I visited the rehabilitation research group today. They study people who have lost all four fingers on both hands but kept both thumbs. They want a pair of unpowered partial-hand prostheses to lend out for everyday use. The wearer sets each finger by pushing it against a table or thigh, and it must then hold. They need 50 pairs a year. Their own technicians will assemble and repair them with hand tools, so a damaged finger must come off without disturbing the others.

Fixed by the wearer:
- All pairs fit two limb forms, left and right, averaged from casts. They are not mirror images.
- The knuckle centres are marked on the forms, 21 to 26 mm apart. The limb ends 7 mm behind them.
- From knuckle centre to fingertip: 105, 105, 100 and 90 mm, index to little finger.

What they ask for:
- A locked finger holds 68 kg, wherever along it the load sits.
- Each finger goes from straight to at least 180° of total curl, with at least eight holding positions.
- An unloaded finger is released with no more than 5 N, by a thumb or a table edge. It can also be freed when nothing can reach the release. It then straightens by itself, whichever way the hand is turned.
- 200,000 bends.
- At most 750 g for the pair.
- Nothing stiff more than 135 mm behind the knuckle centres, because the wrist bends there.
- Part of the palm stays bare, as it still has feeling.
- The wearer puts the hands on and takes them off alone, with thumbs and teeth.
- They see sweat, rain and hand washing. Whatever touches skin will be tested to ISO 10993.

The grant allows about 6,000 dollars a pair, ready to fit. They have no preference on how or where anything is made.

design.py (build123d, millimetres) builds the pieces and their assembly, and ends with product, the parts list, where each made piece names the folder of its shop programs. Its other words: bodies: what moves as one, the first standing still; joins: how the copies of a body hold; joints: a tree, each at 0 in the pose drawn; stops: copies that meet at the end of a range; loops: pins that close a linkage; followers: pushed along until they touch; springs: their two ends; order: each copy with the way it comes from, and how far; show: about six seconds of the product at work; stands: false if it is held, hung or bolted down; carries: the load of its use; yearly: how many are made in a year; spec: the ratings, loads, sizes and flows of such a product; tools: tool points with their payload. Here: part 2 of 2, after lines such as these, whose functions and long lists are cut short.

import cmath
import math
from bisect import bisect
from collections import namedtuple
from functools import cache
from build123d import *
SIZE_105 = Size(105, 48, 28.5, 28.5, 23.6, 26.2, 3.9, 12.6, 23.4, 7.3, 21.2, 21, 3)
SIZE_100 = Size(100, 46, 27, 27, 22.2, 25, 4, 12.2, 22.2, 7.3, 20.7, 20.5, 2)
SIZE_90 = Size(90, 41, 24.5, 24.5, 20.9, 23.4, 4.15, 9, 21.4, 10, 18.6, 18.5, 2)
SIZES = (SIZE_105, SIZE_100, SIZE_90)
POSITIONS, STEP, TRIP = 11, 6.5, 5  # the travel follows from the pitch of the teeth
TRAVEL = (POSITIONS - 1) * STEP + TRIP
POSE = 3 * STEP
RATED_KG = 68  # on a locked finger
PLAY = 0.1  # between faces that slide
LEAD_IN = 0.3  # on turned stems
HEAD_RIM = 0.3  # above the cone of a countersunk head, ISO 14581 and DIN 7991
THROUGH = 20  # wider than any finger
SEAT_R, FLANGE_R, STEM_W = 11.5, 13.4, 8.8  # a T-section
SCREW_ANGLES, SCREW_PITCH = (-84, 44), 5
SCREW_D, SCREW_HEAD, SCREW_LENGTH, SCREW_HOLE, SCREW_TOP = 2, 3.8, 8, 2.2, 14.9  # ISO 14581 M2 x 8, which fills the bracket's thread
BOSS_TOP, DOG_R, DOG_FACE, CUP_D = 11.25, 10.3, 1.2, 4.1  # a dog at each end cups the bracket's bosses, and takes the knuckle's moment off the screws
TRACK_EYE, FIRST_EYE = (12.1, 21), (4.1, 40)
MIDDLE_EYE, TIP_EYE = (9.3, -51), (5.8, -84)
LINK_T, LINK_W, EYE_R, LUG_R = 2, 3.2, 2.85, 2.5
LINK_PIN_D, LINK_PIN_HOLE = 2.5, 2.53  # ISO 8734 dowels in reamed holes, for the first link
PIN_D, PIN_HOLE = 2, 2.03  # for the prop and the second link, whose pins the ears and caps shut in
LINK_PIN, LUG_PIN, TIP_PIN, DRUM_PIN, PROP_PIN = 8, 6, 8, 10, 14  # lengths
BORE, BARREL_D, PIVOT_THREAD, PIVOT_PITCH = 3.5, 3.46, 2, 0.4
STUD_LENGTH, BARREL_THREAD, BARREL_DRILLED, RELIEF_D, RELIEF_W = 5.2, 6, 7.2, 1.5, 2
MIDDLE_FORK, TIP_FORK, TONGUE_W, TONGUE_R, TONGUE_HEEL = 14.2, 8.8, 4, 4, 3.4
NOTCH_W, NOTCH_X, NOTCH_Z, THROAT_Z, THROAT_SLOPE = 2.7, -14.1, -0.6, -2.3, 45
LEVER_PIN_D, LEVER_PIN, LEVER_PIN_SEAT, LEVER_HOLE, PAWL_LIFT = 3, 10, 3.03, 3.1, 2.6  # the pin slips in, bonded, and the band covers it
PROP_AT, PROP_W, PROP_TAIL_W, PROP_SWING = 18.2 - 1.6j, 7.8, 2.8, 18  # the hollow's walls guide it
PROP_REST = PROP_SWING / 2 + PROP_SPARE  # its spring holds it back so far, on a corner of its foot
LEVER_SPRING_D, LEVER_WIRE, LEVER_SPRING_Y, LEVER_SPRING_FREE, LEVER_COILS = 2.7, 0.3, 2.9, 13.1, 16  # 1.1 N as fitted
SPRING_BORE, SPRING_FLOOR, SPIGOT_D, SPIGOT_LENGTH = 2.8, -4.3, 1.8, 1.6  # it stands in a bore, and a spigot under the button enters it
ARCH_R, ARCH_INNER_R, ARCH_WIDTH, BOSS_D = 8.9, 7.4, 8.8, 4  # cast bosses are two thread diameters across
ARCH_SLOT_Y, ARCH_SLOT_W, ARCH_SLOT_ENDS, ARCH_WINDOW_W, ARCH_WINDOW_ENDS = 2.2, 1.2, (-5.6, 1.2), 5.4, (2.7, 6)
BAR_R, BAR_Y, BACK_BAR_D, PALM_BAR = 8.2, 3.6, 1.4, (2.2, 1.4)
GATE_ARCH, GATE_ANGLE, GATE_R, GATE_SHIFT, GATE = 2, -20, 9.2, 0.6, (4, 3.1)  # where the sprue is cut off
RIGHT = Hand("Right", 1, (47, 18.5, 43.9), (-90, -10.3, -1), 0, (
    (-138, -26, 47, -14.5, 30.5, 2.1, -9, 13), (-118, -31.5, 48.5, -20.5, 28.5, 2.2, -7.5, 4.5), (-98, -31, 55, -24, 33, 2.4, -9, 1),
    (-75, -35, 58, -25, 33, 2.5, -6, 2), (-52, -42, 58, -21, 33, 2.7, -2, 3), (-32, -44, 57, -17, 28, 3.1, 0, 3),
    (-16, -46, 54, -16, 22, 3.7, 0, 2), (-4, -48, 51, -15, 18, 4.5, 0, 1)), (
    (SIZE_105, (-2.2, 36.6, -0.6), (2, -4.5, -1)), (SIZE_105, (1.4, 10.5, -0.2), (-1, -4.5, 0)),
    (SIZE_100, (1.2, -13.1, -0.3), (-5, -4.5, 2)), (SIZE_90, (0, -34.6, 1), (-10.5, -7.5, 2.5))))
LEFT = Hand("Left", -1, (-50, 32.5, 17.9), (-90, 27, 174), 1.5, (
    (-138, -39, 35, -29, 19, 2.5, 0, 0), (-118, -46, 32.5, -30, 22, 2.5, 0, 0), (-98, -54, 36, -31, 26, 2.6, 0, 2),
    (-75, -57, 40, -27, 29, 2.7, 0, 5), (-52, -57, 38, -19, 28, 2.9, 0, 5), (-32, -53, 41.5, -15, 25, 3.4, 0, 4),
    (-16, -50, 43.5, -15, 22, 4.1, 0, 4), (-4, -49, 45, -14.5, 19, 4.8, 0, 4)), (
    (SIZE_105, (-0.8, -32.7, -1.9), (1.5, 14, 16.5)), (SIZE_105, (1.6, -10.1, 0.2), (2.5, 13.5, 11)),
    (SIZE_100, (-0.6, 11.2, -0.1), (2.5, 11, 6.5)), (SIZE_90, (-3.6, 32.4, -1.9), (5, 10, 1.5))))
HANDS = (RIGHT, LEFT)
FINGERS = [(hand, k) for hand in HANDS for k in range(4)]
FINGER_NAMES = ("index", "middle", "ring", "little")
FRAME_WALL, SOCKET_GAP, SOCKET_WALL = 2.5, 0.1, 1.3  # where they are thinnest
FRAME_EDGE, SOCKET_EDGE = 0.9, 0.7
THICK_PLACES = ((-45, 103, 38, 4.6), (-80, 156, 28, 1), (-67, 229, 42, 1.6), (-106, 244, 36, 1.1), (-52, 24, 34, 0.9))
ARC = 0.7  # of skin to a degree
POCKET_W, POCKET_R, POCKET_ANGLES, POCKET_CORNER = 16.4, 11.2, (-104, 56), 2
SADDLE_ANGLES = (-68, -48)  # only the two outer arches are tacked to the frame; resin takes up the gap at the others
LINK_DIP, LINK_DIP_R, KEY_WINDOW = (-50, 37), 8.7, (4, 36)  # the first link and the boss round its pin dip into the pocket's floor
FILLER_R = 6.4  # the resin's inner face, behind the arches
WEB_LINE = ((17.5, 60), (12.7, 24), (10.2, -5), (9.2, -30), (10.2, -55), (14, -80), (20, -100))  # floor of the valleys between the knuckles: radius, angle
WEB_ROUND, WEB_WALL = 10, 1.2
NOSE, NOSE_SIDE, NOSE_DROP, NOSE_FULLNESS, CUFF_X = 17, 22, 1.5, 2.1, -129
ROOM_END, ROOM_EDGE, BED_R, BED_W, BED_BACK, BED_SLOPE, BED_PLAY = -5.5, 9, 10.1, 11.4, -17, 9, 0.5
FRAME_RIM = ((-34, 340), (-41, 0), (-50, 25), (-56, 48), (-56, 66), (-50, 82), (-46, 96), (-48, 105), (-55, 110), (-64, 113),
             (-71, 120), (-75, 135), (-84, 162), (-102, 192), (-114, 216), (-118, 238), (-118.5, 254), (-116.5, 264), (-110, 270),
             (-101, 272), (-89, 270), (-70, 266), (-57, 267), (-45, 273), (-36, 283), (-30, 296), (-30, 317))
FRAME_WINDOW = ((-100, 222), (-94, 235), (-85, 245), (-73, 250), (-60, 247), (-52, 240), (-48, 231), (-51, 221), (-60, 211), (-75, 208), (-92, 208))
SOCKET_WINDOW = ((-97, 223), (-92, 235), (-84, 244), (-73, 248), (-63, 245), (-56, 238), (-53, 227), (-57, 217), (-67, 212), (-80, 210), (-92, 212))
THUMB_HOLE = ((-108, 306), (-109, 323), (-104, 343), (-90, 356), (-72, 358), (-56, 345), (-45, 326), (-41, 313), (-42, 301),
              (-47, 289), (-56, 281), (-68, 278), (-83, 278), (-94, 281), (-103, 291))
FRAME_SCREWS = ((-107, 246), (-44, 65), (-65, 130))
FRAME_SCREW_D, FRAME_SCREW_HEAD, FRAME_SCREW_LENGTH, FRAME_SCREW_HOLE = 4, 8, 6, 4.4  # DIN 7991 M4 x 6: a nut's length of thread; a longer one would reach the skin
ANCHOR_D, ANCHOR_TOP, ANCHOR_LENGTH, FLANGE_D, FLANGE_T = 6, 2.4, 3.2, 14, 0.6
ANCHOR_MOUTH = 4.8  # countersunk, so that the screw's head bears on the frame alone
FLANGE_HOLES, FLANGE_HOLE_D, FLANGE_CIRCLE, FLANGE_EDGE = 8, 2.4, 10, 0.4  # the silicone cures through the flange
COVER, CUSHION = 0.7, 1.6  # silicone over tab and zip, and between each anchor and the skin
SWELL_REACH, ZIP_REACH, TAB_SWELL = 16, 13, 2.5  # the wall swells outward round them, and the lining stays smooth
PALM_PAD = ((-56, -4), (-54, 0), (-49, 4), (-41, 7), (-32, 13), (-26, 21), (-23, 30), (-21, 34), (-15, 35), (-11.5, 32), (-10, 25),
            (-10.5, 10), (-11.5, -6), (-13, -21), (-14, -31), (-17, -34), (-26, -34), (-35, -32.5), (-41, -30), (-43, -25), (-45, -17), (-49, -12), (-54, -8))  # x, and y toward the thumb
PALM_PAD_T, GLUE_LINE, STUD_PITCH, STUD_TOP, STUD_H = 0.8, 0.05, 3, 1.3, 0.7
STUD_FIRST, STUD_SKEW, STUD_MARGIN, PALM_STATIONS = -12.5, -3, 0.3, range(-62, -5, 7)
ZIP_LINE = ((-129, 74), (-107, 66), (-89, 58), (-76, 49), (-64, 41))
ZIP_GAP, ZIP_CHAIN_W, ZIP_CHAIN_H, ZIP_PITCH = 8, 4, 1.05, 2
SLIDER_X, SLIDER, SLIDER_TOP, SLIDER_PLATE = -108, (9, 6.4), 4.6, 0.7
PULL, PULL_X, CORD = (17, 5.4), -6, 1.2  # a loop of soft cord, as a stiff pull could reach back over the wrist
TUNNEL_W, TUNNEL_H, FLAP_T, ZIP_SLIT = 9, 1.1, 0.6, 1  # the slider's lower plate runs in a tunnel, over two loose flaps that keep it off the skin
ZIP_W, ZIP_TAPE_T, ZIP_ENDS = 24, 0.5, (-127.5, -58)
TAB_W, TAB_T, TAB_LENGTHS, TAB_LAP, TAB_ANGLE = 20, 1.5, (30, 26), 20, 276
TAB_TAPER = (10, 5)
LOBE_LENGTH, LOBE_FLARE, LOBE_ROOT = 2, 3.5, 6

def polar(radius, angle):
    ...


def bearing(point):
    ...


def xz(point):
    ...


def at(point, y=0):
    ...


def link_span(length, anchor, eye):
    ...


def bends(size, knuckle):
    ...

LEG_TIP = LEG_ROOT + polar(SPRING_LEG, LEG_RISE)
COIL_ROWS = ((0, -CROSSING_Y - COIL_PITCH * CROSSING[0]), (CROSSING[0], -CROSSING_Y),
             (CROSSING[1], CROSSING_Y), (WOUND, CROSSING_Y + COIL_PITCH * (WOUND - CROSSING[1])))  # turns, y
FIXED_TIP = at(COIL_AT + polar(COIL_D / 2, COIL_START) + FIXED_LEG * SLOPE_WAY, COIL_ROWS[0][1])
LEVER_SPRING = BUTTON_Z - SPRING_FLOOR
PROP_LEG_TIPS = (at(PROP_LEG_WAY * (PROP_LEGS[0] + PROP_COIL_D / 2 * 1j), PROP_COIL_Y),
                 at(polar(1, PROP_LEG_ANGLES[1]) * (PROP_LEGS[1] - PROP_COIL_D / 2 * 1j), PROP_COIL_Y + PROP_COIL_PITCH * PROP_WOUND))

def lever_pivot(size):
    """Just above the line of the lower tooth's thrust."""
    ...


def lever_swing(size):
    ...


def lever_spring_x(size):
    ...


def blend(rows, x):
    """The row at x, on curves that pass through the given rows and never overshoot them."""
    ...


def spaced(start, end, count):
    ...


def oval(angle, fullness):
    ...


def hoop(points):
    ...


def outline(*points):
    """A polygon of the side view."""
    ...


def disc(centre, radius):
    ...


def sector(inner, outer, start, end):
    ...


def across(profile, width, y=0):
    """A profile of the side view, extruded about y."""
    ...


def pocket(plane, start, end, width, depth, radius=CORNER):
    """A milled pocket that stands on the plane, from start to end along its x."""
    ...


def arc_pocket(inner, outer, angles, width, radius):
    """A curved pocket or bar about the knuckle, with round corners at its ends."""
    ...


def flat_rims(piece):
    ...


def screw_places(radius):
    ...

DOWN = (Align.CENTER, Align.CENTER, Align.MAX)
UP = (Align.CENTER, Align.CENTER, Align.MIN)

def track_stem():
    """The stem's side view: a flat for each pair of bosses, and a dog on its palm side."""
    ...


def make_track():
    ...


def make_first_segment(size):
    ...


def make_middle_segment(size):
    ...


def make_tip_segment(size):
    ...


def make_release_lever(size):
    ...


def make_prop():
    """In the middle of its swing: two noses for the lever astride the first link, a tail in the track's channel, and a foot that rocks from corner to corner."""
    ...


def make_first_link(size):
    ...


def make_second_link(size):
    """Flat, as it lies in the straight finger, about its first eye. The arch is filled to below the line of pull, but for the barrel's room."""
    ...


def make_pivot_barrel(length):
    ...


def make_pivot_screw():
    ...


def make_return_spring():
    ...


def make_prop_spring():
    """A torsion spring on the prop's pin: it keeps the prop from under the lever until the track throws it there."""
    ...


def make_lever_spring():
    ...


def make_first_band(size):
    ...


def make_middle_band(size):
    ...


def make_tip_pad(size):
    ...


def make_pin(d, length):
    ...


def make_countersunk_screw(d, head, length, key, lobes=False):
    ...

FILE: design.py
# ---------------------------------------------------------------- frame, socket and their fittings
@cache
def spot(hand, x, angle, depth=0):
    """The point of a hand's skin at a place, or that deep under it."""
    *edges, fullness, twist, arch = blend(hand.rows, x)
    ahead, behind = blend(hand.rows, x + 0.5), blend(hand.rows, x - 0.5)
    y0, y1, z0, z1 = (edge + depth * math.hypot(1, ahead[k] - behind[k]) * (-1) ** k for k, edge in enumerate(edges))
    u, v = oval(angle, fullness)
    y = (y0 + y1) / 2 + hand.side * u * (y1 - y0) / 2
    out = (2 * y - edges[0] - edges[1]) / (edges[1] - edges[0])
    return Vector(x, y, (z0 + z1) / 2 + v * (z1 - z0) / 2 + twist * out - arch * out ** 2)


def fade(distance, reach):
    return math.cos(math.pi / 2 * min(max(distance / reach, 0), 1)) ** 2


def frame_wall(x, angle):
    return FRAME_WALL + sum(more * fade(math.hypot(x - x0, ARC * math.remainder(angle - angle0, 360)), reach) for x0, angle0, reach, more in THICK_PLACES)


# Four layers, each as its depth at a place: the lining, which is the limb's shape, the frame's two faces, and the socket's outside
def lining(hand, x, angle):
    return frame_wall(x, angle) + SOCKET_GAP + SOCKET_WALL

@cache
def frame_face(hand, x, angle):
    """It rises over the anchors, the tab and the zip."""
    zip_x, tab_x = min(x, ZIP_LINE[-1][0] - TUNNEL_W / 2), min(x, CUFF_X + TAB_LAP / 2)
    swells = [(place, FLANGE_D / 2, SWELL_REACH, ANCHOR_TOP + ANCHOR_LENGTH + FLANGE_T + CUSHION - lining(hand, *place)) for place in FRAME_SCREWS]
    swells += [((tab_x, TAB_ANGLE), TAB_W / 2, SWELL_REACH, TAB_SWELL),
               ((zip_x, *blend(ZIP_LINE, zip_x)), TUNNEL_W / 2, ZIP_REACH, COVER + ZIP_TAPE_T + TUNNEL_H + FLAP_T - SOCKET_WALL)]
    here = spot(hand, x, angle)
    return -max(height * fade((here - spot(hand, *place)).length - flat, reach) for place, flat, reach, height in swells)


def frame_back(hand, x, angle):
    return frame_face(hand, x, angle) + frame_wall(x, angle)


def socket_face(hand, x, angle):
    return frame_back(hand, x, angle) + SOCKET_GAP


def under(layer, hand, x, angle, depth=0):
    return spot(hand, x, angle, layer(hand, x, angle) + depth)


def seat(hand, x, angle, depth=0):
    """The tangent plane there, with z outward and x toward the fingers."""
    along = spot(hand, x + 1, angle, depth) - spot(hand, x - 1, angle, depth)
    around = spot(hand, x, angle + 1, depth) - spot(hand, x, angle - 1, depth)
    return Plane(spot(hand, x, angle, depth), along, around.cross(along) * hand.side)


def screw_seats(hand):
    return [seat(hand, *place, frame_face(hand, *place)) for place in FRAME_SCREWS]


def palm_place(hand, x, y):
    """The place on the palm at x, and y toward the thumb."""
    low, high = 180, 360
    for _ in range(16):
        angle = (low + high) / 2
        low, high = (angle, high) if hand.side * spot(hand, x, angle).Y < y else (low, angle)
    return x, angle


def hand_section(hand, x, layer, depth=0):
    return hoop([under(layer, hand, x, 15 + 10 * k, depth) for k in range(36)])


def nose_section(hand, ahead, height):
    """A section of the roll that closes the frame round the knuckles."""
    x, points = hand.rows[-1][0], []
    for angle in range(15, 375, 10):
        here, facing, out = spot(hand, x, angle), spot(hand, x, -angle), oval(angle, hand.rows[-1][5])[0]
        points.append((here + facing + (here - facing) * height) / 2 + Vector(NOSE * ahead, -hand.side * out * NOSE_SIDE * (1 - height) ** 1.5, -NOSE_DROP * ahead))
    return hoop(points)


def hand_skin(hand):
    sections = [hand_section(hand, x, frame_face) for x in [*range(-136, -16, 8), -16, -10, hand.rows[-1][0]]]
    return Solid.make_loft(sections + [nose_section(hand, *oval(angle, NOSE_FULLNESS)) for angle in spaced(75, 5, 5)])


@cache
def hand_room(hand, layer, start=-137.5):
    """What lies within that layer, closed behind the knuckles."""
    edge = ROOM_EDGE + FRAME_WALL - layer(hand, ROOM_END, 0)
    sections = [hand_section(hand, x, layer) for x in spaced(start, ROOM_END - ROOM_EDGE - 7, 16) + [ROOM_END - ROOM_EDGE - 3]]
    for c, s in (xz(polar(1, angle)) for angle in (0, 18, 36, 54, 72)):
        sections.append(hand_section(hand, ROOM_END - ROOM_EDGE + edge * s, layer, edge * (1 - c)))
    return Solid.make_loft(sections)


def plug(hand, places, outer=-4, inner=8):
    """A body that passes square through the skin within a closed line of places."""
    x, angle = (sum(column) / len(places) for column in zip(*places))
    rims = [Wire([Edge.make_spline([spot(hand, *place, depth) for place in places], periodic=True, parameters=run(hand, places))]) for depth in (outer, inner)]
    return Solid.make_loft([Vertex(spot(hand, x, angle, outer - 25)), *rims, Vertex(spot(hand, x, angle, inner + 5))], ruled=True)


def run(hand, places):
    points, lengths = [spot(hand, *place) for place in places], [0]
    for a, b in zip(points, points[1:] + points[:1]):
        lengths.append(lengths[-1] + (b - a).length)
    return lengths


def turned(at_point, turn):
    return Pos(at_point) * Rot(0, 0, turn[0]) * Rot(0, turn[1], 0) * Rot(turn[2], 0, 0)


def knuckle_places(hand):
    return [turned(centre, turn) for _, centre, turn in hand.knuckles]


def bed_places(hand, y=0):
    """Beside each knuckle's centre, with -x along the way that the bracket comes."""
    return [Pos((turned(centre, turn) * Pos(0, hand.side * y, 0)).position) * Rot(0, BED_SLOPE, 0) * Rot(turn[2], 0, 0) for _, centre, turn in hand.knuckles]


def boss_way(bed, boss):
    """The room that a pair of bosses sweeps on its way in."""
    xs, ys, zs = zip(*((bed.inverse() * boss * Pos(x * BOSS_D / 2, y * (SCREW_PITCH + BOSS_D) / 2, z)).position for x in (1, -1) for y in (1, -1) for z in (0, -2)))
    with BuildPart() as room:
        with Locations((max(xs) + BED_PLAY, (max(ys) + min(ys)) / 2, (max(zs) + min(zs)) / 2)):
            Box(max(xs) - BED_BACK, max(ys) - min(ys) + 2 * BED_PLAY, max(zs) - min(zs) + 2 * BED_PLAY, align=(Align.MAX, Align.CENTER, Align.CENTER))
    return bed * room.part


def valleys(hand, grow=0):
    places = knuckle_places(hand)
    roll = Solid.make_loft([Wire.make_circle(WEB_ROUND + grow, Plane(at(polar(radius + hand.web_fill + WEB_ROUND, angle)) * Rot(0, -angle, 0))) for radius, angle in WEB_LINE])
    return [Pos((b.position - a.position) / 2) * a * roll for a, b in zip(places, places[1:])]


def trough(hand, radius, width, back):
    with BuildSketch(Plane.XZ) as profile:
        add(disc(0, radius) + outline(radius * 1j, -radius * 1j, back - radius * 1j, back + radius * 1j))
    places = [place for pair in zip(bed_places(hand, width / 2), bed_places(hand, -width / 2)) for place in pair]
    places[-1] = bed_places(hand, -width / 2 - 1)[-1]  # the little finger's arch stands askew
    return Solid.make_loft([(place * profile.sketch).face().outer_wire() for place in places], ruled=True)


@cache
def bracket_bed(hand):
    """The room in the frame's knuckles that the bracket slides into from the wrist."""
    return trough(hand, BED_R, BED_W, BED_BACK) - saddles(hand) - valleys(hand, WEB_WALL)


def windows(bed, place):
    """The openings in a pocket's floor, for the bracket's bosses and the track's dogs and key."""
    return [*(boss_way(bed, place * at(polar(BOSS_TOP, angle)) * Rot(0, 90 - angle, 0)) for angle in SCREW_ANGLES),
            place * across(sector(ARCH_R - 0.5, POCKET_R + 1, *KEY_WINDOW), STEM_W + BED_PLAY)]


def link_dip():
    return arc_pocket(LINK_DIP_R, POCKET_R + 1, LINK_DIP, NOTCH_W, 1)


def saddles(hand):
    with BuildPart() as pads:
        with Locations(knuckle_places(hand)[::3]):
            add(across(sector(ARCH_R + GLUE_LINE, POCKET_R, *SADDLE_ANGLES), ARCH_WIDTH - BED_PLAY))
    return pads.part


def rim_edges(skins):
    """The edges where these skins are trimmed, without their seams and the closed end."""
    return [edge for skin in skins for edge in skin.edges() if edge not in skin.seams and edge.center().X < ROOM_END - ROOM_EDGE]


def screw_hole():
    """A countersink for a frame screw, and behind it a seat for the anchor."""
    with BuildPart() as hole:
        with Locations((0, 0, 0.5 - HEAD_RIM)):
            Cone(FRAME_SCREW_HOLE / 2, FRAME_SCREW_HEAD / 2 + 0.5, (FRAME_SCREW_HEAD - FRAME_SCREW_HOLE) / 2 + 0.5, align=DOWN)
        Cylinder(FRAME_SCREW_HOLE / 2, ANCHOR_TOP, align=DOWN)
        with Locations((0, 0, -ANCHOR_TOP)):
            Cylinder((ANCHOR_D + BED_PLAY) / 2, ANCHOR_LENGTH, align=DOWN)
    return hole.part


def make_frame(hand):
    trim = Shell.make_loft([Wire([Edge.make_spline([spot(hand, *place, depth) for place in FRAME_RIM], periodic=True, parameters=run(hand, FRAME_RIM))])
                            for depth in (-4, 8)], ruled=True)
    with BuildPart() as shell:
        add(hand_skin(hand))
        add(hand_room(hand, frame_back), mode=Mode.SUBTRACT)
    with BuildPart() as frame:
        add(max(shell.part.solid().split(trim, Keep.ALL), key=lambda part: part.center().X))
        add(plug(hand, FRAME_WINDOW), mode=Mode.SUBTRACT)
        fillet(rim_edges(frame.faces().sort_by(SortBy.AREA)[-2:]), FRAME_EDGE)
        add([*valleys(hand), bracket_bed(hand), *(plane * screw_hole() for plane in screw_seats(hand))], mode=Mode.SUBTRACT)
        knuckle = arc_pocket(POCKET_R, 22, POCKET_ANGLES, POCKET_W, POCKET_CORNER) + link_dip()
        add([place * knuckle + windows(bed, place) for bed, place in zip(bed_places(hand), knuckle_places(hand))], mode=Mode.SUBTRACT)
    return frame.part


@cache
def arch():
    with BuildPart() as one:
        add(across(sector(ARCH_INNER_R - 0.5, ARCH_R, *SCREW_ANGLES), ARCH_WIDTH))
        with Locations(screw_places(BOSS_TOP)):
            Cylinder(BOSS_D / 2, BOSS_TOP - ARCH_INNER_R + 1, align=DOWN)
        add(across(disc(0, ARCH_INNER_R), THROUGH), mode=Mode.SUBTRACT)
        front = Plane(Rot(0, 90 - GATE_ANGLE, 0))
        with Locations((0, ARCH_SLOT_Y, 0), (0, -ARCH_SLOT_Y, 0)):
            add(pocket(front, *ARCH_SLOT_ENDS, ARCH_SLOT_W, SEAT_R, 0.5), mode=Mode.SUBTRACT)
        add(pocket(front, *ARCH_WINDOW_ENDS, ARCH_WINDOW_W, SEAT_R, 1), mode=Mode.SUBTRACT)
    return one.part


def gate_place(hand):
    return knuckle_places(hand)[GATE_ARCH] * at(polar(GATE_R, GATE_ANGLE)) * Rot(0, 90 - GATE_ANGLE, 0) * Pos(GATE_SHIFT, 0, 0)


@cache
def bracket_casting(hand):
    places = knuckle_places(hand)
    with BuildPart() as bracket:
        with Locations(places):
            add(arch())
        with Locations(gate_place(hand)):
            Box(*GATE, 1, align=DOWN)
        for a, b in zip(places, places[1:]):
            for angle in SCREW_ANGLES:
                start, end = ((place * at(polar(BAR_R, angle), way * hand.side * BAR_Y)).position for place, way in ((a, -1), (b, 1)))
                outward = (a * at(polar(1, angle))).position - a.position
                with BuildSketch(Plane(start, outward.cross(end - start), end - start)):
                    if angle > 0:
                        Circle(BACK_BAR_D / 2)
                    else:
                        SlotOverall(*PALM_BAR)
                extrude(amount=(end - start).length)
    return bracket.part


def make_bracket(hand):
    with BuildPart() as bracket:
        add(bracket_casting(hand))
        with Locations([place * screw for place in knuckle_places(hand) for screw in screw_places(BOSS_TOP + 0.5)]):
            Cylinder(SCREW_D / 2, BOSS_TOP - ARCH_INNER_R + 1, align=DOWN, mode=Mode.SUBTRACT)
    return bracket.part


def make_knuckle_filler(hand):
    """Epoxy paste, pressed round the bracket while the waxed tracks and screws hold it and shut its threads; wax keeps the links' dips free."""
    places = knuckle_places(hand)
    with BuildPart() as filler:
        add(bracket_bed(hand))
        add([window & place * across(disc(0, POCKET_R - PLAY), THROUGH) for bed, place in zip(bed_places(hand), places) for window in windows(bed, place)])
        split(bisect_by=Plane.YZ.offset(ROOM_END), keep=Keep.TOP)
        add(trough(hand, FILLER_R, BED_W + 1, BED_BACK - 1), mode=Mode.SUBTRACT)
        add(bracket_casting(hand), mode=Mode.SUBTRACT)
        with Locations(places):
            add([link_dip(), across(track_stem(), STEM_W)], mode=Mode.SUBTRACT)
            with Locations(screw_places(ARCH_R)):
                Cylinder(SCREW_D / 2, ARCH_R - FILLER_R + 1, align=DOWN, mode=Mode.SUBTRACT)
    return filler.part


def tab_place(hand):
    place = CUFF_X + TAB_LAP / 2, TAB_ANGLE
    plane = seat(hand, *place, lining(hand, *place) - COVER - PLAY - TAB_T / 2)
    return Plane(plane.origin, plane.z_dir.cross(Vector(0, 1, 0)), plane.z_dir).location * Pos(-TAB_LAP / 2, 0, -TAB_T / 2)


def tab_root():
    """The corners of the tab's buried end."""
    corners = [complex(TAB_LAP - TAB_TAPER[0], TAB_W / 2), complex(TAB_LAP, TAB_W / 2 - TAB_TAPER[1])]
    return corners + [corner.conjugate() for corner in corners[::-1]]


def tab_lobe(hand):
    """The cuff rises round the tab in a lobe."""
    corners = [complex(-LOBE_LENGTH, TAB_W / 2 + 1.5 * COVER), complex(1, TAB_W / 2 + LOBE_FLARE), complex(LOBE_ROOT, TAB_W / 2 - TAB_TAPER[1])]
    with BuildPart() as lobe:
        with BuildSketch():
            add(outline(*corners, *(corner.conjugate() for corner in corners[::-1])))
            fillet(vertices(), LOBE_LENGTH / 2)
        extrude(amount=TAB_T + 2 * COVER - PLAY, both=True)
        fillet(flat_rims(lobe), COVER - PLAY)
    return tab_place(hand) * lobe.part


def anchor_places(hand):
    return [plane.offset(-ANCHOR_TOP - ANCHOR_LENGTH).location for plane in screw_seats(hand)]


def patch(grid):
    return Face.make_surface_from_array_of_points(grid, tol=0.005)


def slab(outer, inner):
    """A curved layer between two grids of points."""
    skins = [patch(outer), patch(inner)]
    return Solid(Shell(skins + [Face.make_surface_from_curves(a, b) for a, b in zip(*(skin.edges() for skin in skins))])).fix()


def zip_strip(hand, width, outer, inner, ends):
    """A layer along the zip, between two depths under the tape's face."""
    def row(x, depth):
        angle, = blend(ZIP_LINE, x)
        across_zip = zip_seat(hand, x).y_dir.dot(under(socket_face, hand, x, angle + 1) - under(socket_face, hand, x, angle - 1))
        return [under(socket_face, hand, x, angle + turn * width / abs(across_zip), COVER + depth) for turn in spaced(-1, 1, 4 + int(width / 5))]

    return slab(*([row(x, depth) for x in spaced(*ends, 12)] for depth in (outer, inner)))


@cache
def zip_seat(hand, x):
    """The tape's face there, with x along the chain."""
    behind, here, ahead = (under(socket_face, hand, x + step, *blend(ZIP_LINE, x + step), COVER) for step in (-1, 0, 1))
    left, right = (under(socket_face, hand, x, blend(ZIP_LINE, x)[0] + turn, COVER) for turn in (2, -2))
    return Plane(here, ahead - behind, (left - right).cross(ahead - behind) * hand.side)


def zip_tape(hand):
    return zip_strip(hand, ZIP_W, 0, ZIP_TAPE_T, ZIP_ENDS)


@cache
def socket_outside(hand):
    with BuildPart() as outside:
        add(hand_room(hand, socket_face, CUFF_X))
        add([plug(hand, THUMB_HOLE), plug(hand, SOCKET_WINDOW)], mode=Mode.SUBTRACT)
        fillet(rim_edges(outside.faces().sort_by(SortBy.AREA)[-1:]), SOCKET_EDGE)
        add(zip_strip(hand, ZIP_GAP, -3, 0.7 * ZIP_TAPE_T, (CUFF_X - 1, ZIP_LINE[-1][0])), mode=Mode.SUBTRACT)
        add(tab_lobe(hand))
    return outside.part


@cache
def socket_inside(hand):
    """The limb's shape, with a blade of T-section that keeps the slider's tunnel free."""
    floor = ZIP_TAPE_T + TUNNEL_H
    with BuildPart() as blade:
        add(zip_strip(hand, TUNNEL_W, 0.3 * ZIP_TAPE_T, floor, (CUFF_X - 2, ZIP_LINE[-1][0] + 1)))
        add(zip_strip(hand, ZIP_SLIT, floor - TUNNEL_H / 2, floor + 3, (CUFF_X - 1.5, ZIP_LINE[-1][0])))
    with BuildPart() as inside:
        add([blade.part, hand_room(hand, lining)])
    return inside.part


def socket_inserts(hand):
    """The tab and the plugged anchors, where they stand in the mould."""
    return [tab_place(hand) * make_wrist_tab(), *(place * anchor_blank() for place in anchor_places(hand))]


def make_socket(hand):
    with BuildPart() as socket:
        add(socket_outside(hand))
        add(socket_inside(hand), mode=Mode.SUBTRACT)
        add([zip_tape(hand), *socket_inserts(hand)], mode=Mode.SUBTRACT)
    return socket.part


def flange_holes():
    return [xz(polar(FLANGE_CIRCLE / 2, 360 * k / FLANGE_HOLES)) for k in range(FLANGE_HOLES)]


def anchor_blank():
    with BuildPart() as anchor:
        Cylinder(FLANGE_D / 2, FLANGE_T, align=DOWN)
        fillet(anchor.edges().sort_by(Axis.Z)[0], FLANGE_EDGE)
        Cylinder(ANCHOR_D / 2, ANCHOR_LENGTH, align=UP)
        chamfer(anchor.edges().sort_by(Axis.Z)[-1], LEAD_IN)
        with Locations(flange_holes()):
            Hole(FLANGE_HOLE_D / 2)
    return anchor.part


def make_anchor():
    with BuildPart() as anchor:
        add(anchor_blank())
        with Locations((0, 0, ANCHOR_LENGTH)):
            CounterSinkHole(FRAME_SCREW_D / 2, ANCHOR_MOUTH / 2, counter_sink_angle=90)
    return anchor.part


def palm_grid(hand, depth):
    return [[spot(hand, x, angle, depth) for angle in range(205, 336, 10)] for x in PALM_STATIONS]


def make_palm_pad(hand, back=-GLUE_LINE):
    rim, corners = Spline([(x, hand.side * y) for x, y in PALM_PAD], periodic=True), spaced(0, 1, len(PALM_PAD))
    with BuildSketch() as plan:
        make_face([rim.trim(*ends) for ends in zip(corners, corners[1:])])
    edge = plan.face()
    grid = [polar(STUD_PITCH, STUD_SKEW) * complex(i, j) + STUD_FIRST for i in range(-16, 1) for j in range(-12, 13)]
    studs = [(x, y) for x, y in map(xz, grid) if edge.is_inside((x, hand.side * y)) and edge.outer_wire().distance_to((x, hand.side * y)) > STUD_MARGIN]
    with BuildPart() as stud:
        foot, height = STUD_PITCH - 0.1, STUD_H + 0.2
        with Locations(Rot(0, 0, -hand.side * STUD_SKEW) * Pos(0, 0, STUD_H - height / 2) * Rot(90, 0, 0)):
            Wedge(foot, height, foot, *[(foot - STUD_TOP) / 2] * 2, *[(foot + STUD_TOP) / 2] * 2)
    with BuildPart() as pad:
        add(slab(palm_grid(hand, -PALM_PAD_T), palm_grid(hand, back)))
        with Locations([seat(hand, *palm_place(hand, *place), -PALM_PAD_T) for place in studs]):
            add(stud.part, clean=False)
        extrude(plan.sketch, 40, dir=(0, 0, -1), clean=False, mode=Mode.INTERSECT)
    return pad.part


def make_wrist_tab():
    with BuildPart() as tab:
        with BuildSketch():
            add(outline(-TAB_LENGTHS[1] + TAB_W / 2 * 1j, *tab_root(), -TAB_LENGTHS[0] - TAB_W / 2 * 1j))
        extrude(amount=TAB_T)
    return tab.part


def make_zip(hand):
    """A bought coil zip, as it lies in the socket's wall."""
    with BuildPart() as cord:
        with BuildSketch():
            SlotOverall(*PULL)
            SlotOverall(PULL[0] - 2 * CORD, PULL[1] - 2 * CORD, mode=Mode.SUBTRACT)
        extrude(amount=CORD)
        fillet([edge for side in cord.faces().filter_by(Plane.XY) for edge in side.edges()], CORD / 3)
    with BuildPart() as slider:
        with Locations((0, 0, -ZIP_TAPE_T - SLIDER_PLATE)):
            Box(*SLIDER, SLIDER_PLATE + ZIP_TAPE_T + 2 * ZIP_CHAIN_H, align=UP)
        Box(7, 2.2, SLIDER_TOP, align=UP)
        fillet(slider.edges().filter_by(Axis.Y).group_by(Axis.Z)[-1], 1.5)
        with Locations(Pos(PULL_X, 0, 3.8) * Rot(0, 8, 0)):
            add(cord.part)
    with BuildPart() as zipper:
        add(zip_tape(hand))
        with Locations([zip_seat(hand, x).offset(ZIP_CHAIN_H) for x in range(CUFF_X + 3, ZIP_LINE[-1][0] - 2, ZIP_PITCH) if abs(x - SLIDER_X) > 5]):
            Box(1.3, ZIP_CHAIN_W, ZIP_CHAIN_H + ZIP_TAPE_T / 2, align=DOWN)
        with Locations(zip_seat(hand, SLIDER_X)):
            add(slider.part)
    return zipper.part


# ---------------------------------------------------------------- where the copies stand
FLAT = Rot(90, 0, 0)  # lays a flat or round piece's z along the finger's -y


def hand_place(hand):
    return turned(hand.at, hand.turn)


def size_of(finger):
    return finger[0].knuckles[finger[1]][0]


@cache
def frames(finger):
    """The places of a finger's track, three segments and two links."""
    size, track = size_of(finger), hand_place(finger[0]) * knuckle_places(finger[0])[finger[1]]
    middle_bend, tip_bend = bends(size, POSE)
    first = track * Rot(0, POSE, 0)
    middle = first * Pos(size.first, 0, 0) * Rot(0, middle_bend, 0)
    tip = middle * Pos(size.middle, 0, 0) * Rot(0, tip_bend, 0)
    first_span = link_span(size.first, (TRACK_EYE[0], TRACK_EYE[1] + POSE), (MIDDLE_EYE[0], MIDDLE_EYE[1] - middle_bend))
    second_span = link_span(size.middle, (FIRST_EYE[0], FIRST_EYE[1] + middle_bend), (TIP_EYE[0], TIP_EYE[1] - tip_bend))
    return {"track": track, "first": first, "middle": middle, "tip": tip,
            "first link": track * at(polar(*TRACK_EYE)) * Rot(0, POSE - bearing(first_span), 0),
            "second link": first * at(size.first + polar(*FIRST_EYE)) * Rot(0, middle_bend - bearing(second_span / link_span(size.middle, FIRST_EYE, TIP_EYE)), 0),
            "lever": first * at(lever_pivot(size)),
            "prop": first * at(PROP_AT) * Rot(0, -PROP_REST, 0), "prop spring": first * at(PROP_AT),
            "middle eye": middle * at(polar(*MIDDLE_EYE)), "tip eye": tip * at(polar(*TIP_EYE)),
            "spring": first * Pos(size.first, 0, 0),
            "lever spring": first * Pos(lever_spring_x(size), LEVER_SPRING_Y, SPRING_FLOOR)}


def on(frame, size=None):
    return [frames(finger)[frame] for finger in FINGERS if size in (None, size_of(finger))]


def centred(length, y=0):
    return Pos(0, y + length / 2, 0) * FLAT


def copies(places, piece, *shifts):
    return [place * shift * piece for place in places for shift in shifts or [Location()]]


if __name__ == "__main__":
    right, left = hand_place(RIGHT), hand_place(LEFT)
    frame_screws = [hand_place(hand) * plane.location for hand in HANDS for plane in screw_seats(hand)]
    pivot_screw = make_pivot_screw()
    other_side = Rot(180, 0, 0)
    assembly = Compound(children=[
        right * make_frame(RIGHT),  # Right frame-1
        left * make_frame(LEFT),  # Left frame-1
        right * make_bracket(RIGHT),  # Right bracket-1
        left * make_bracket(LEFT),  # Left bracket-1
        right * make_knuckle_filler(RIGHT),  # Right knuckle filler-1
        left * make_knuckle_filler(LEFT),  # Left knuckle filler-1
        right * make_socket(RIGHT),  # Right socket-1
        left * make_socket(LEFT),  # Left socket-1
        right * make_palm_pad(RIGHT),  # Right palm pad-1
        left * make_palm_pad(LEFT),  # Left palm pad-1
        right * make_zip(RIGHT),  # Right zip-1
        left * make_zip(LEFT),  # Left zip-1
        *copies([hand_place(hand) * tab_place(hand) for hand in HANDS], make_wrist_tab()),  # Wrist tab
        *copies([hand_place(hand) * place for hand in HANDS for place in anchor_places(hand)], make_anchor()),  # Socket anchor
        *copies(frame_screws, make_countersunk_screw(FRAME_SCREW_D, FRAME_SCREW_HEAD, FRAME_SCREW_LENGTH, 2.5)),  # Frame screw
        *copies(on("track"), make_track()),  # Track
        *copies(on("track"), make_countersunk_screw(SCREW_D, SCREW_HEAD, SCREW_LENGTH, 1.75, lobes=True), *screw_places(SCREW_TOP)),  # Track screw
        *copies(on("first", SIZE_105), make_first_segment(SIZE_105)),  # First segment 105
        *copies(on("first", SIZE_100), make_first_segment(SIZE_100)),  # First segment 100
        *copies(on("first", SIZE_90), make_first_segment(SIZE_90)),  # First segment 90
        *copies(on("middle", SIZE_105), make_middle_segment(SIZE_105)),  # Middle segment 105
        *copies(on("middle", SIZE_100), make_middle_segment(SIZE_100)),  # Middle segment 100
        *copies(on("middle", SIZE_90), make_middle_segment(SIZE_90)),  # Middle segment 90
        *copies(on("tip", SIZE_105), make_tip_segment(SIZE_105)),  # Tip segment 105
        *copies(on("tip", SIZE_100), make_tip_segment(SIZE_100)),  # Tip segment 100
        *copies(on("tip", SIZE_90), make_tip_segment(SIZE_90)),  # Tip segment 90
        *copies(on("first", SIZE_105), make_release_lever(SIZE_105)),  # Release lever 105
        *copies(on("first", SIZE_100), make_release_lever(SIZE_100)),  # Release lever 100
        *copies(on("first", SIZE_90), make_release_lever(SIZE_90)),  # Release lever 90
        *copies(on("first link", SIZE_105), make_first_link(SIZE_105), centred(LINK_T)),  # First link 105
        *copies(on("first link", SIZE_100), make_first_link(SIZE_100), centred(LINK_T)),  # First link 100
        *copies(on("first link", SIZE_90), make_first_link(SIZE_90), centred(LINK_T)),  # First link 90
        *copies(on("second link", SIZE_105), make_second_link(SIZE_105), centred(LINK_T)),  # Second link 105
        *copies(on("second link", SIZE_100), make_second_link(SIZE_100), centred(LINK_T)),  # Second link 100
        *copies(on("second link", SIZE_90), make_second_link(SIZE_90), centred(LINK_T)),  # Second link 90
        *copies(on("first", SIZE_105), make_first_band(SIZE_105)),  # First band 105
        *copies(on("first", SIZE_100), make_first_band(SIZE_100)),  # First band 100
        *copies(on("first", SIZE_90), make_first_band(SIZE_90)),  # First band 90
        *copies(on("middle", SIZE_105), make_middle_band(SIZE_105)),  # Middle band 105
        *copies(on("middle", SIZE_100), make_middle_band(SIZE_100)),  # Middle band 100
        *copies(on("middle", SIZE_90), make_middle_band(SIZE_90)),  # Middle band 90
        *copies(on("tip", SIZE_105), make_tip_pad(SIZE_105)),  # Tip pad 105
        *copies(on("tip", SIZE_100), make_tip_pad(SIZE_100)),  # Tip pad 100
        *copies(on("tip", SIZE_90), make_tip_pad(SIZE_90)),  # Tip pad 90
        *copies(on("prop"), make_prop()),  # Pawl prop
        *copies(on("prop"), make_pin(PIN_D, PROP_PIN), centred(PROP_PIN)),  # Prop pin
        *copies(on("lever"), make_pin(LEVER_PIN_D, LEVER_PIN), centred(LEVER_PIN)),  # Lever pin
        *copies(on("first link"), make_pin(LINK_PIN_D, LINK_PIN), centred(LINK_PIN)),  # Link pin
        *copies(on("middle eye"), make_pin(LINK_PIN_D, LUG_PIN), centred(LUG_PIN)),  # Lug pin
        *copies(on("second link"), make_pin(PIN_D, DRUM_PIN), centred(DRUM_PIN)),  # Drum pin
        *copies(on("tip eye"), make_pin(PIN_D, TIP_PIN), centred(TIP_PIN)),  # Tip pin
        *copies(on("prop spring"), make_prop_spring()),  # Prop spring
        *copies(on("lever spring"), make_lever_spring()),  # Lever spring
        *copies(on("spring"), make_return_spring()),  # Return spring

        *copies(on("middle"), make_pivot_barrel(MIDDLE_FORK), centred(MIDDLE_FORK)),  # Middle pivot barrel
        *copies(on("tip"), make_pivot_barrel(TIP_FORK), centred(TIP_FORK)),  # End pivot barrel
        *copies(on("middle"), pivot_screw, other_side * centred(MIDDLE_FORK)),  # Pivot screw
        *copies(on("tip"), pivot_screw, other_side * centred(TIP_FORK)),  # Pivot screw
    ])


# ---------------------------------------------------------------- the product
def made(name, material, finish, **more):
    return {name: {"folder": name.lower().replace(" ", "_"), "material": material, "finish": finish, **more}}


def thread(male, d, pitch, start, end):
    return {"male": male, "d": d, "pitch": pitch, "from": point(start), "to": point(end)}


def point_of(place, *shift):
    return (place * Pos(*shift or (0, 0, 0))).position


def point(place, *shift):
    return [round(v, 4) for v in point_of(place, *shift)]


def way(place, *direction):
    return [round(v, 6) for v in point_of(place, *direction) - place.position]


def along_z(male, d, pitch, start, end):
    return [thread(male, d, pitch, Pos(0, 0, start), Pos(0, 0, end))]


TITANIUM = "titanium grade 5"  # Ti-6Al-4V, annealed
SPRING_STEEL, HARD_STEEL, ACETAL = "stainless spring steel 301", "stainless steel 420", "acetal (POM)"
BLASTED, GOLD, RUBBER, STEEL, MATT_STEEL = "#8b8682 titanium", "gold", "black rubber", "stainless steel", "#8b8682 stainless steel"
pieces = {
    **made("Track", HARD_STEEL, MATT_STEEL),
    **made("Pawl prop", ACETAL, "black plastic"),
    **made("Lever spring", "stainless steel 304", STEEL),
    **made("Return spring", SPRING_STEEL, STEEL, flexible=True),
    **made("Prop spring", SPRING_STEEL, STEEL, flexible=True),
    **made("Pivot screw", TITANIUM, GOLD, threads=along_z(True, PIVOT_THREAD, PIVOT_PITCH, RELIEF_W, STUD_LENGTH)),
    **made("Socket anchor", "stainless steel 316", "blackened steel", threads=along_z(False, FRAME_SCREW_D, 0.7, ANCHOR_LENGTH, -FLANGE_T)),
    **made("Wrist tab", "fabric", "black fabric"),
    "Frame screw": {"bought": "countersunk socket screw DIN 7991 M4 x 6, stainless A2, with thread lock", "material": "stainless steel 304", "finish": STEEL,
                    "threads": along_z(True, FRAME_SCREW_D, 0.7, -2.3, -FRAME_SCREW_LENGTH)},
    "Track screw": {"bought": "countersunk hexalobular screw ISO 14581 M2 x 8, T6, stainless A4-80, with thread lock", "material": "stainless steel 316", "finish": STEEL,
                    "threads": along_z(True, SCREW_D, 0.4, -1.2, -SCREW_LENGTH)},
    **{name: {"bought": f"hardened dowel pin {d} m6 x {length}, stainless, ISO 8734", "material": HARD_STEEL, "finish": STEEL} for name, d, length in (
        ("Lever pin", LEVER_PIN_D, LEVER_PIN), ("Link pin", LINK_PIN_D, LINK_PIN), ("Lug pin", LINK_PIN_D, LUG_PIN),
        ("Drum pin", PIN_D, DRUM_PIN), ("Tip pin", PIN_D, TIP_PIN), ("Prop pin", PIN_D, PROP_PIN))}}
for name, length in (("Middle pivot barrel", MIDDLE_FORK), ("End pivot barrel", TIP_FORK)):
    pieces |= made(name, TITANIUM, GOLD, threads=along_z(False, PIVOT_THREAD, PIVOT_PITCH, length, length - BARREL_THREAD))
for size in SIZES:
    for names, material, finish in ((("First segment", "Middle segment", "Tip segment"), TITANIUM, BLASTED),
                                    (("Release lever", "First link", "Second link"), HARD_STEEL, MATT_STEEL),
                                    (("First band", "Middle band", "Tip pad"), "silicone", RUBBER)):
        for name in names:
            pieces |= made(f"{name} {size.mark}", material, finish)
    pieces[f"Middle segment {size.mark}"]["set"] = True

bodies, joins, joints, stops, loops, followers, springs, tools = {"frames": []}, [], [], [], [], [], [], []
steps, closing = {}, {}
for h, hand in enumerate(HANDS):
    place, side = hand_place(hand), hand.name
    frame, bracket, filler, socket, pad, zipper = (f"{side} {name}-1" for name in ("frame", "bracket", "knuckle filler", "socket", "palm pad", "zip"))
    pieces |= {
        **made(f"{side} frame", "PA12", "#9a9672 paint"),
        **made(f"{side} bracket", HARD_STEEL, STEEL, threads=[
            thread(False, SCREW_D, 0.4, knuckle * boss, knuckle * boss * Pos(0, 0, ARCH_INNER_R - BOSS_TOP)) for knuckle in knuckle_places(hand) for boss in screw_places(BOSS_TOP)]),
        **made(f"{side} socket", "silicone", RUBBER),
        **made(f"{side} palm pad", "rubber CR", RUBBER),
        f"{side} knuckle filler": {"bought": f"structural epoxy resin, non-sag paste, 80 MPa in compression, {side.lower()} hand", "material": "resin", "finish": "tan plastic", "grams": 12 if hand is RIGHT else 10.5},
        f"{side} zip": {"bought": f"nylon coil zip no. 3, closed end, 24 wide, 70 long, with a soft cord loop as its pull, {side.lower()} hand", "material": "fabric", "finish": "black plastic", "grams": 2}}
    joins += [[filler, frame, "glue"], [filler, bracket, "glue"], [bracket, frame, "glue"], [pad, frame, "glue"]]
    fixings = [(3 * h + k + 1, place * plane.location) for k, plane in enumerate(screw_seats(hand))]
    cured_in = [zipper, f"Wrist tab-{h + 1}", *(f"Socket anchor-{n}" for n, _ in fixings)]
    joins += [[socket, insert, "overmould"] for insert in cured_in]
    steps[hand] = [
        {"put": [frame]},
        {"put": [bracket], "path": [way(place * Rot(0, BED_SLOPE, 0), -16, 0, 0), way(place, -42, hand.side * 12, 2.5), way(place, -30, hand.side * 110, 0)]}]
    closing[hand] = [  # once the fingers are screwed on
        {"put": [filler], "in_place": "poured"},  # only the resin is bought; it takes its shape here
        {"group": f"{side} liner", "steps": [{"put": cured_in}, {"put": [socket], "in_place": "poured"}]},
        {"put": [f"@{side} liner"], "from": way(place, -1, 0, 0), "travel": 130},
        *({"put": [f"Frame screw-{n}"], "from": way(where, 0, 0, 1), "travel": 10} for n, where in fixings),
        {"put": [pad], "from": way(place, 0, 0, -1), "travel": 15}]

for n, finger in enumerate(FINGERS, 1):
    size, f = size_of(finger), frames(finger)
    who = f"{finger[0].name.lower()} {FINGER_NAMES[finger[1]]}"
    k = sum(size_of(other) == size for other in FINGERS[:n])
    first, middle, tip, lever, link1, link2, band, ring, pad = (f"{name} {size.mark}-{k}" for name in (
        "First segment", "Middle segment", "Tip segment", "Release lever", "First link", "Second link", "First band", "Middle band", "Tip pad"))
    track, prop, prop_pin, lever_pin, drum_pin, lug_pin, lever_spring, spring, barrel1, barrel2 = (f"{name}-{n}" for name in (
        "Track", "Pawl prop", "Prop pin", "Lever pin", "Drum pin", "Lug pin", "Lever spring", "Return spring", "Middle pivot barrel", "End pivot barrel"))
    track_pin, tip_pin, prop_spring = f"Link pin-{n}", f"Tip pin-{n}", f"Prop spring-{n}"
    screw1, screw2 = (f"Pivot screw-{n + len(FINGERS) * i}" for i in range(2))
    axis, against, palm_end = way(f["track"], 0, 1, 0), way(f["track"], 0, -1, 0), f["track"] * Rot(0, 90 - SCREW_ANGLES[0], 0)
    bodies |= {f"{who} first": [first, band, lever_pin, prop_pin, drum_pin, lever_spring, prop_spring, spring], f"{who} middle": [middle, ring, lug_pin, barrel1, screw1],
               f"{who} tip": [tip, pad, tip_pin, barrel2, screw2], f"{who} lever": [lever], f"{who} prop": [prop],
               f"{who} first link": [link1], f"{who} second link": [link2]}
    # Retaining compound keeps these pins from turning; the pocket's floor, the band and the caps shut them in
    joins += [[a, b, "glue"] for a, b in ((track_pin, track), (lever_pin, first), (prop_pin, first), (tip_pin, tip))]
    joins += [[middle, lug_pin, "stake"]]
    joins += [[band, first, "press"], [ring, middle, "press"], [pad, tip, "press"]]  # the rubber is stretched on by hand
    joins += [[screw1, barrel1, "glue"], [screw2, barrel2, "glue"]]  # removable thread lock; rubber-faced drivers turn the smooth caps
    drawn, full = bends(size, POSE), bends(size, TRAVEL)
    for name, parent, child, more in (
            ("knuckle", "frames", "first", {"range": [-POSE, TRAVEL - POSE], "holds_by": [lever, track], "lifted": finger[0] is RIGHT}),
            ("middle joint", f"{who} first", "middle", {}),
            ("end joint", f"{who} middle", "tip", {}),
            ("first link", "frames", "first link", {}),
            ("second link", f"{who} first", "second link", {}),
            ("lever", f"{who} first", "lever", {"range": [0, lever_swing(size)]}),
            ("prop", f"{who} first", "prop", {"range": [0, 2 * PROP_REST]})):
        joints.append({"name": f"{who} {name}", "type": "hinge", "on": parent, "moves": f"{who} {child}", "at": point(f[child]), "axis": axis, **more})
    stops += [{"joint": f"{who} knuckle", "at": end, "between": [first, middle]} for end in (-POSE, TRAVEL - POSE)]
    loops += [{"between": [f"{who} first link", f"{who} middle"], "at": point(f["middle eye"]), "axis": axis},
              {"between": [f"{who} second link", f"{who} tip"], "at": point(f["tip eye"]), "axis": axis}]
    followers += [{"joint": f"{who} prop", "between": [prop, track], "pushed": True},
                  {"joint": f"{who} lever", "between": [lever, track, prop], "toward": -1}]
    springs += [{"copy": lever_spring, "from": [f"{who} first", point(f["lever spring"])], "to": [f"{who} lever", point(f["lever spring"], 0, 0, LEVER_SPRING)]},
                {"copy": spring, "from": [f"{who} first", point(f["spring"] * FIXED_TIP)],
                 "to": [f"{who} middle", point(f["middle"] * at(LEG_TIP, COIL_ROWS[-1][1]))]},
                {"copy": prop_spring, "from": [f"{who} first", point(f["prop spring"] * PROP_LEG_TIPS[1])], "to": [f"{who} prop", point(f["prop spring"] * PROP_LEG_TIPS[0])]}]
    tools.append({"on": pad, "at": point(f["tip"], size.tip, 0, 0), "payload_kg": RATED_KG})
    steps[finger[0]] += [
        {"group": f"{who} finger", "steps": [
            {"put": [first]},
            {"put": [track], "turn": {"at": point(f["track"]), "axis": axis, "angle": 105}, "from": way(f["first"], -1, 0, -1), "travel": 30},
            {"put": [prop_spring], "from": way(f["first"], 0, 0, 1), "travel": 20},
            {"put": [prop], "turn": {"at": point(f["prop"]), "axis": axis, "angle": 20}, "path": [way(f["first"], *move) for move in ((0, 0, 2), (0.95, 0, 2), (0, 0, 14))]},
            {"put": [prop_pin], "from": axis, "travel": 20},
            {"put": [link1], "path": [way(f["first link"], *move) for move in ((12, 0, 0.7), (12, 0, -0.85), (3, 0, 0.4), (35, 0, 0))]},
            {"put": [track_pin], "from": axis, "travel": 15},
            {"put": [lever_spring], "from": way(f["first"], 0, 0, 1), "travel": 20},
            {"put": [lever], "from": way(f["first"], 0, 0, 1), "travel": 20},
            {"put": [lever_pin], "from": axis, "travel": 20},
            {"put": [band], "from": way(f["first"], 1, 0, 0), "travel": 50},
            {"put": [spring], "from": way(f["first"], 0, 0, -1), "travel": 20},
            {"put": [link2], "from": way(f["first"], 1, 0, 0), "travel": 20},
            {"put": [drum_pin], "from": axis, "travel": 15},
            {"put": [middle], "path": [way(f["middle"], *move) for move in ((1.5, 0, -0.4), (size.middle - size.ring_end - 0.7, 0, -2.4), (2.5, 0, -2.3), (28, 0, 0))]},
            {"put": [barrel1], "from": axis, "travel": 20},
            {"put": [screw1], "from": against, "travel": 10},
            {"put": [lug_pin], "from": axis, "travel": 15},
            {"put": [ring], "from": way(f["middle"], 1, 0, 0), "travel": 35},
            {"put": [tip], "from": way(f["tip"], 1, 0, 0), "travel": 20},
            {"put": [tip_pin], "from": axis, "travel": 15},
            {"put": [barrel2], "from": axis, "travel": 15},
            {"put": [screw2], "from": against, "travel": 10},
            {"put": [pad], "from": way(f["tip"], 1, 0, 0), "travel": 25}]},
        # The track is hooked behind the palm bosses, and swung home
        {"put": [f"@{who} finger"], "turn": {"at": point(palm_end, BOSS_D / 2, 0, DOG_R), "axis": axis, "angle": 9}, "path": [way(palm_end, 0, 0, 1.1), way(f["first"], 30, 0, 0)]},
        *({"put": [f"Track screw-{4 * n - 3 + i}"], "from": way(f["track"] * screw, 0, 0, 1), "travel": 10} for i, screw in enumerate(screw_places(SCREW_TOP)))]

order = []
for hand in HANDS:
    order += [step for step in steps[hand] + closing[hand] if "group" in step]
    order += [{"group": f"{hand.name} hand", "steps": [step for step in steps[hand] + closing[hand] if "put" in step]},
              {"put": [f"@{hand.name} hand"], "from": [hand.side, 0, 0], "travel": 30}]


def clicks(seconds, **counts):
    """Sets the named fingers of both hands to so many clicks from straight."""
    return {"move": {f"{hand.name.lower()} {name} knuckle": count * STEP - POSE for hand in HANDS for name, count in counts.items()}, "seconds": seconds}


product = {
    "name": "Pair of partial-hand prostheses with ratcheting fingers",
    "yearly": 50,
    "pieces": pieces, "bodies": bodies, "joins": joins, "joints": joints, "stops": stops, "loops": loops,
    "followers": followers, "springs": springs, "order": order, "tools": tools,
    "show": [clicks(0.6, little=9), clicks(0.6, ring=9), clicks(0.6, middle=8), clicks(0.6, index=7), clicks(0.5, index=8),
             clicks(1, **dict.fromkeys(FINGER_NAMES, TRAVEL / STEP)), clicks(1, **dict.fromkeys(FINGER_NAMES, 0)),
             clicks(1.1, **dict.fromkeys(FINGER_NAMES, POSE / STEP))],
    # The rated load on one finger's first segment, hooked on its middle segment, and on a handle hooked in the four middle segments
    "carries": [{"on": bands, "newtons": round(9.81 * RATED_KG), "way": way(frames((RIGHT, 1))[segment], 0, 0, 1)} for segment, bands in (
        ("first", ["First band 105-2"]), ("middle", ["Middle band 105-2"]),
        ("middle", ["Middle band 105-1", "Middle band 105-2", "Middle band 100-1", "Middle band 90-1"]))],
    "spec": {"grams": 580},
    "stands": False}
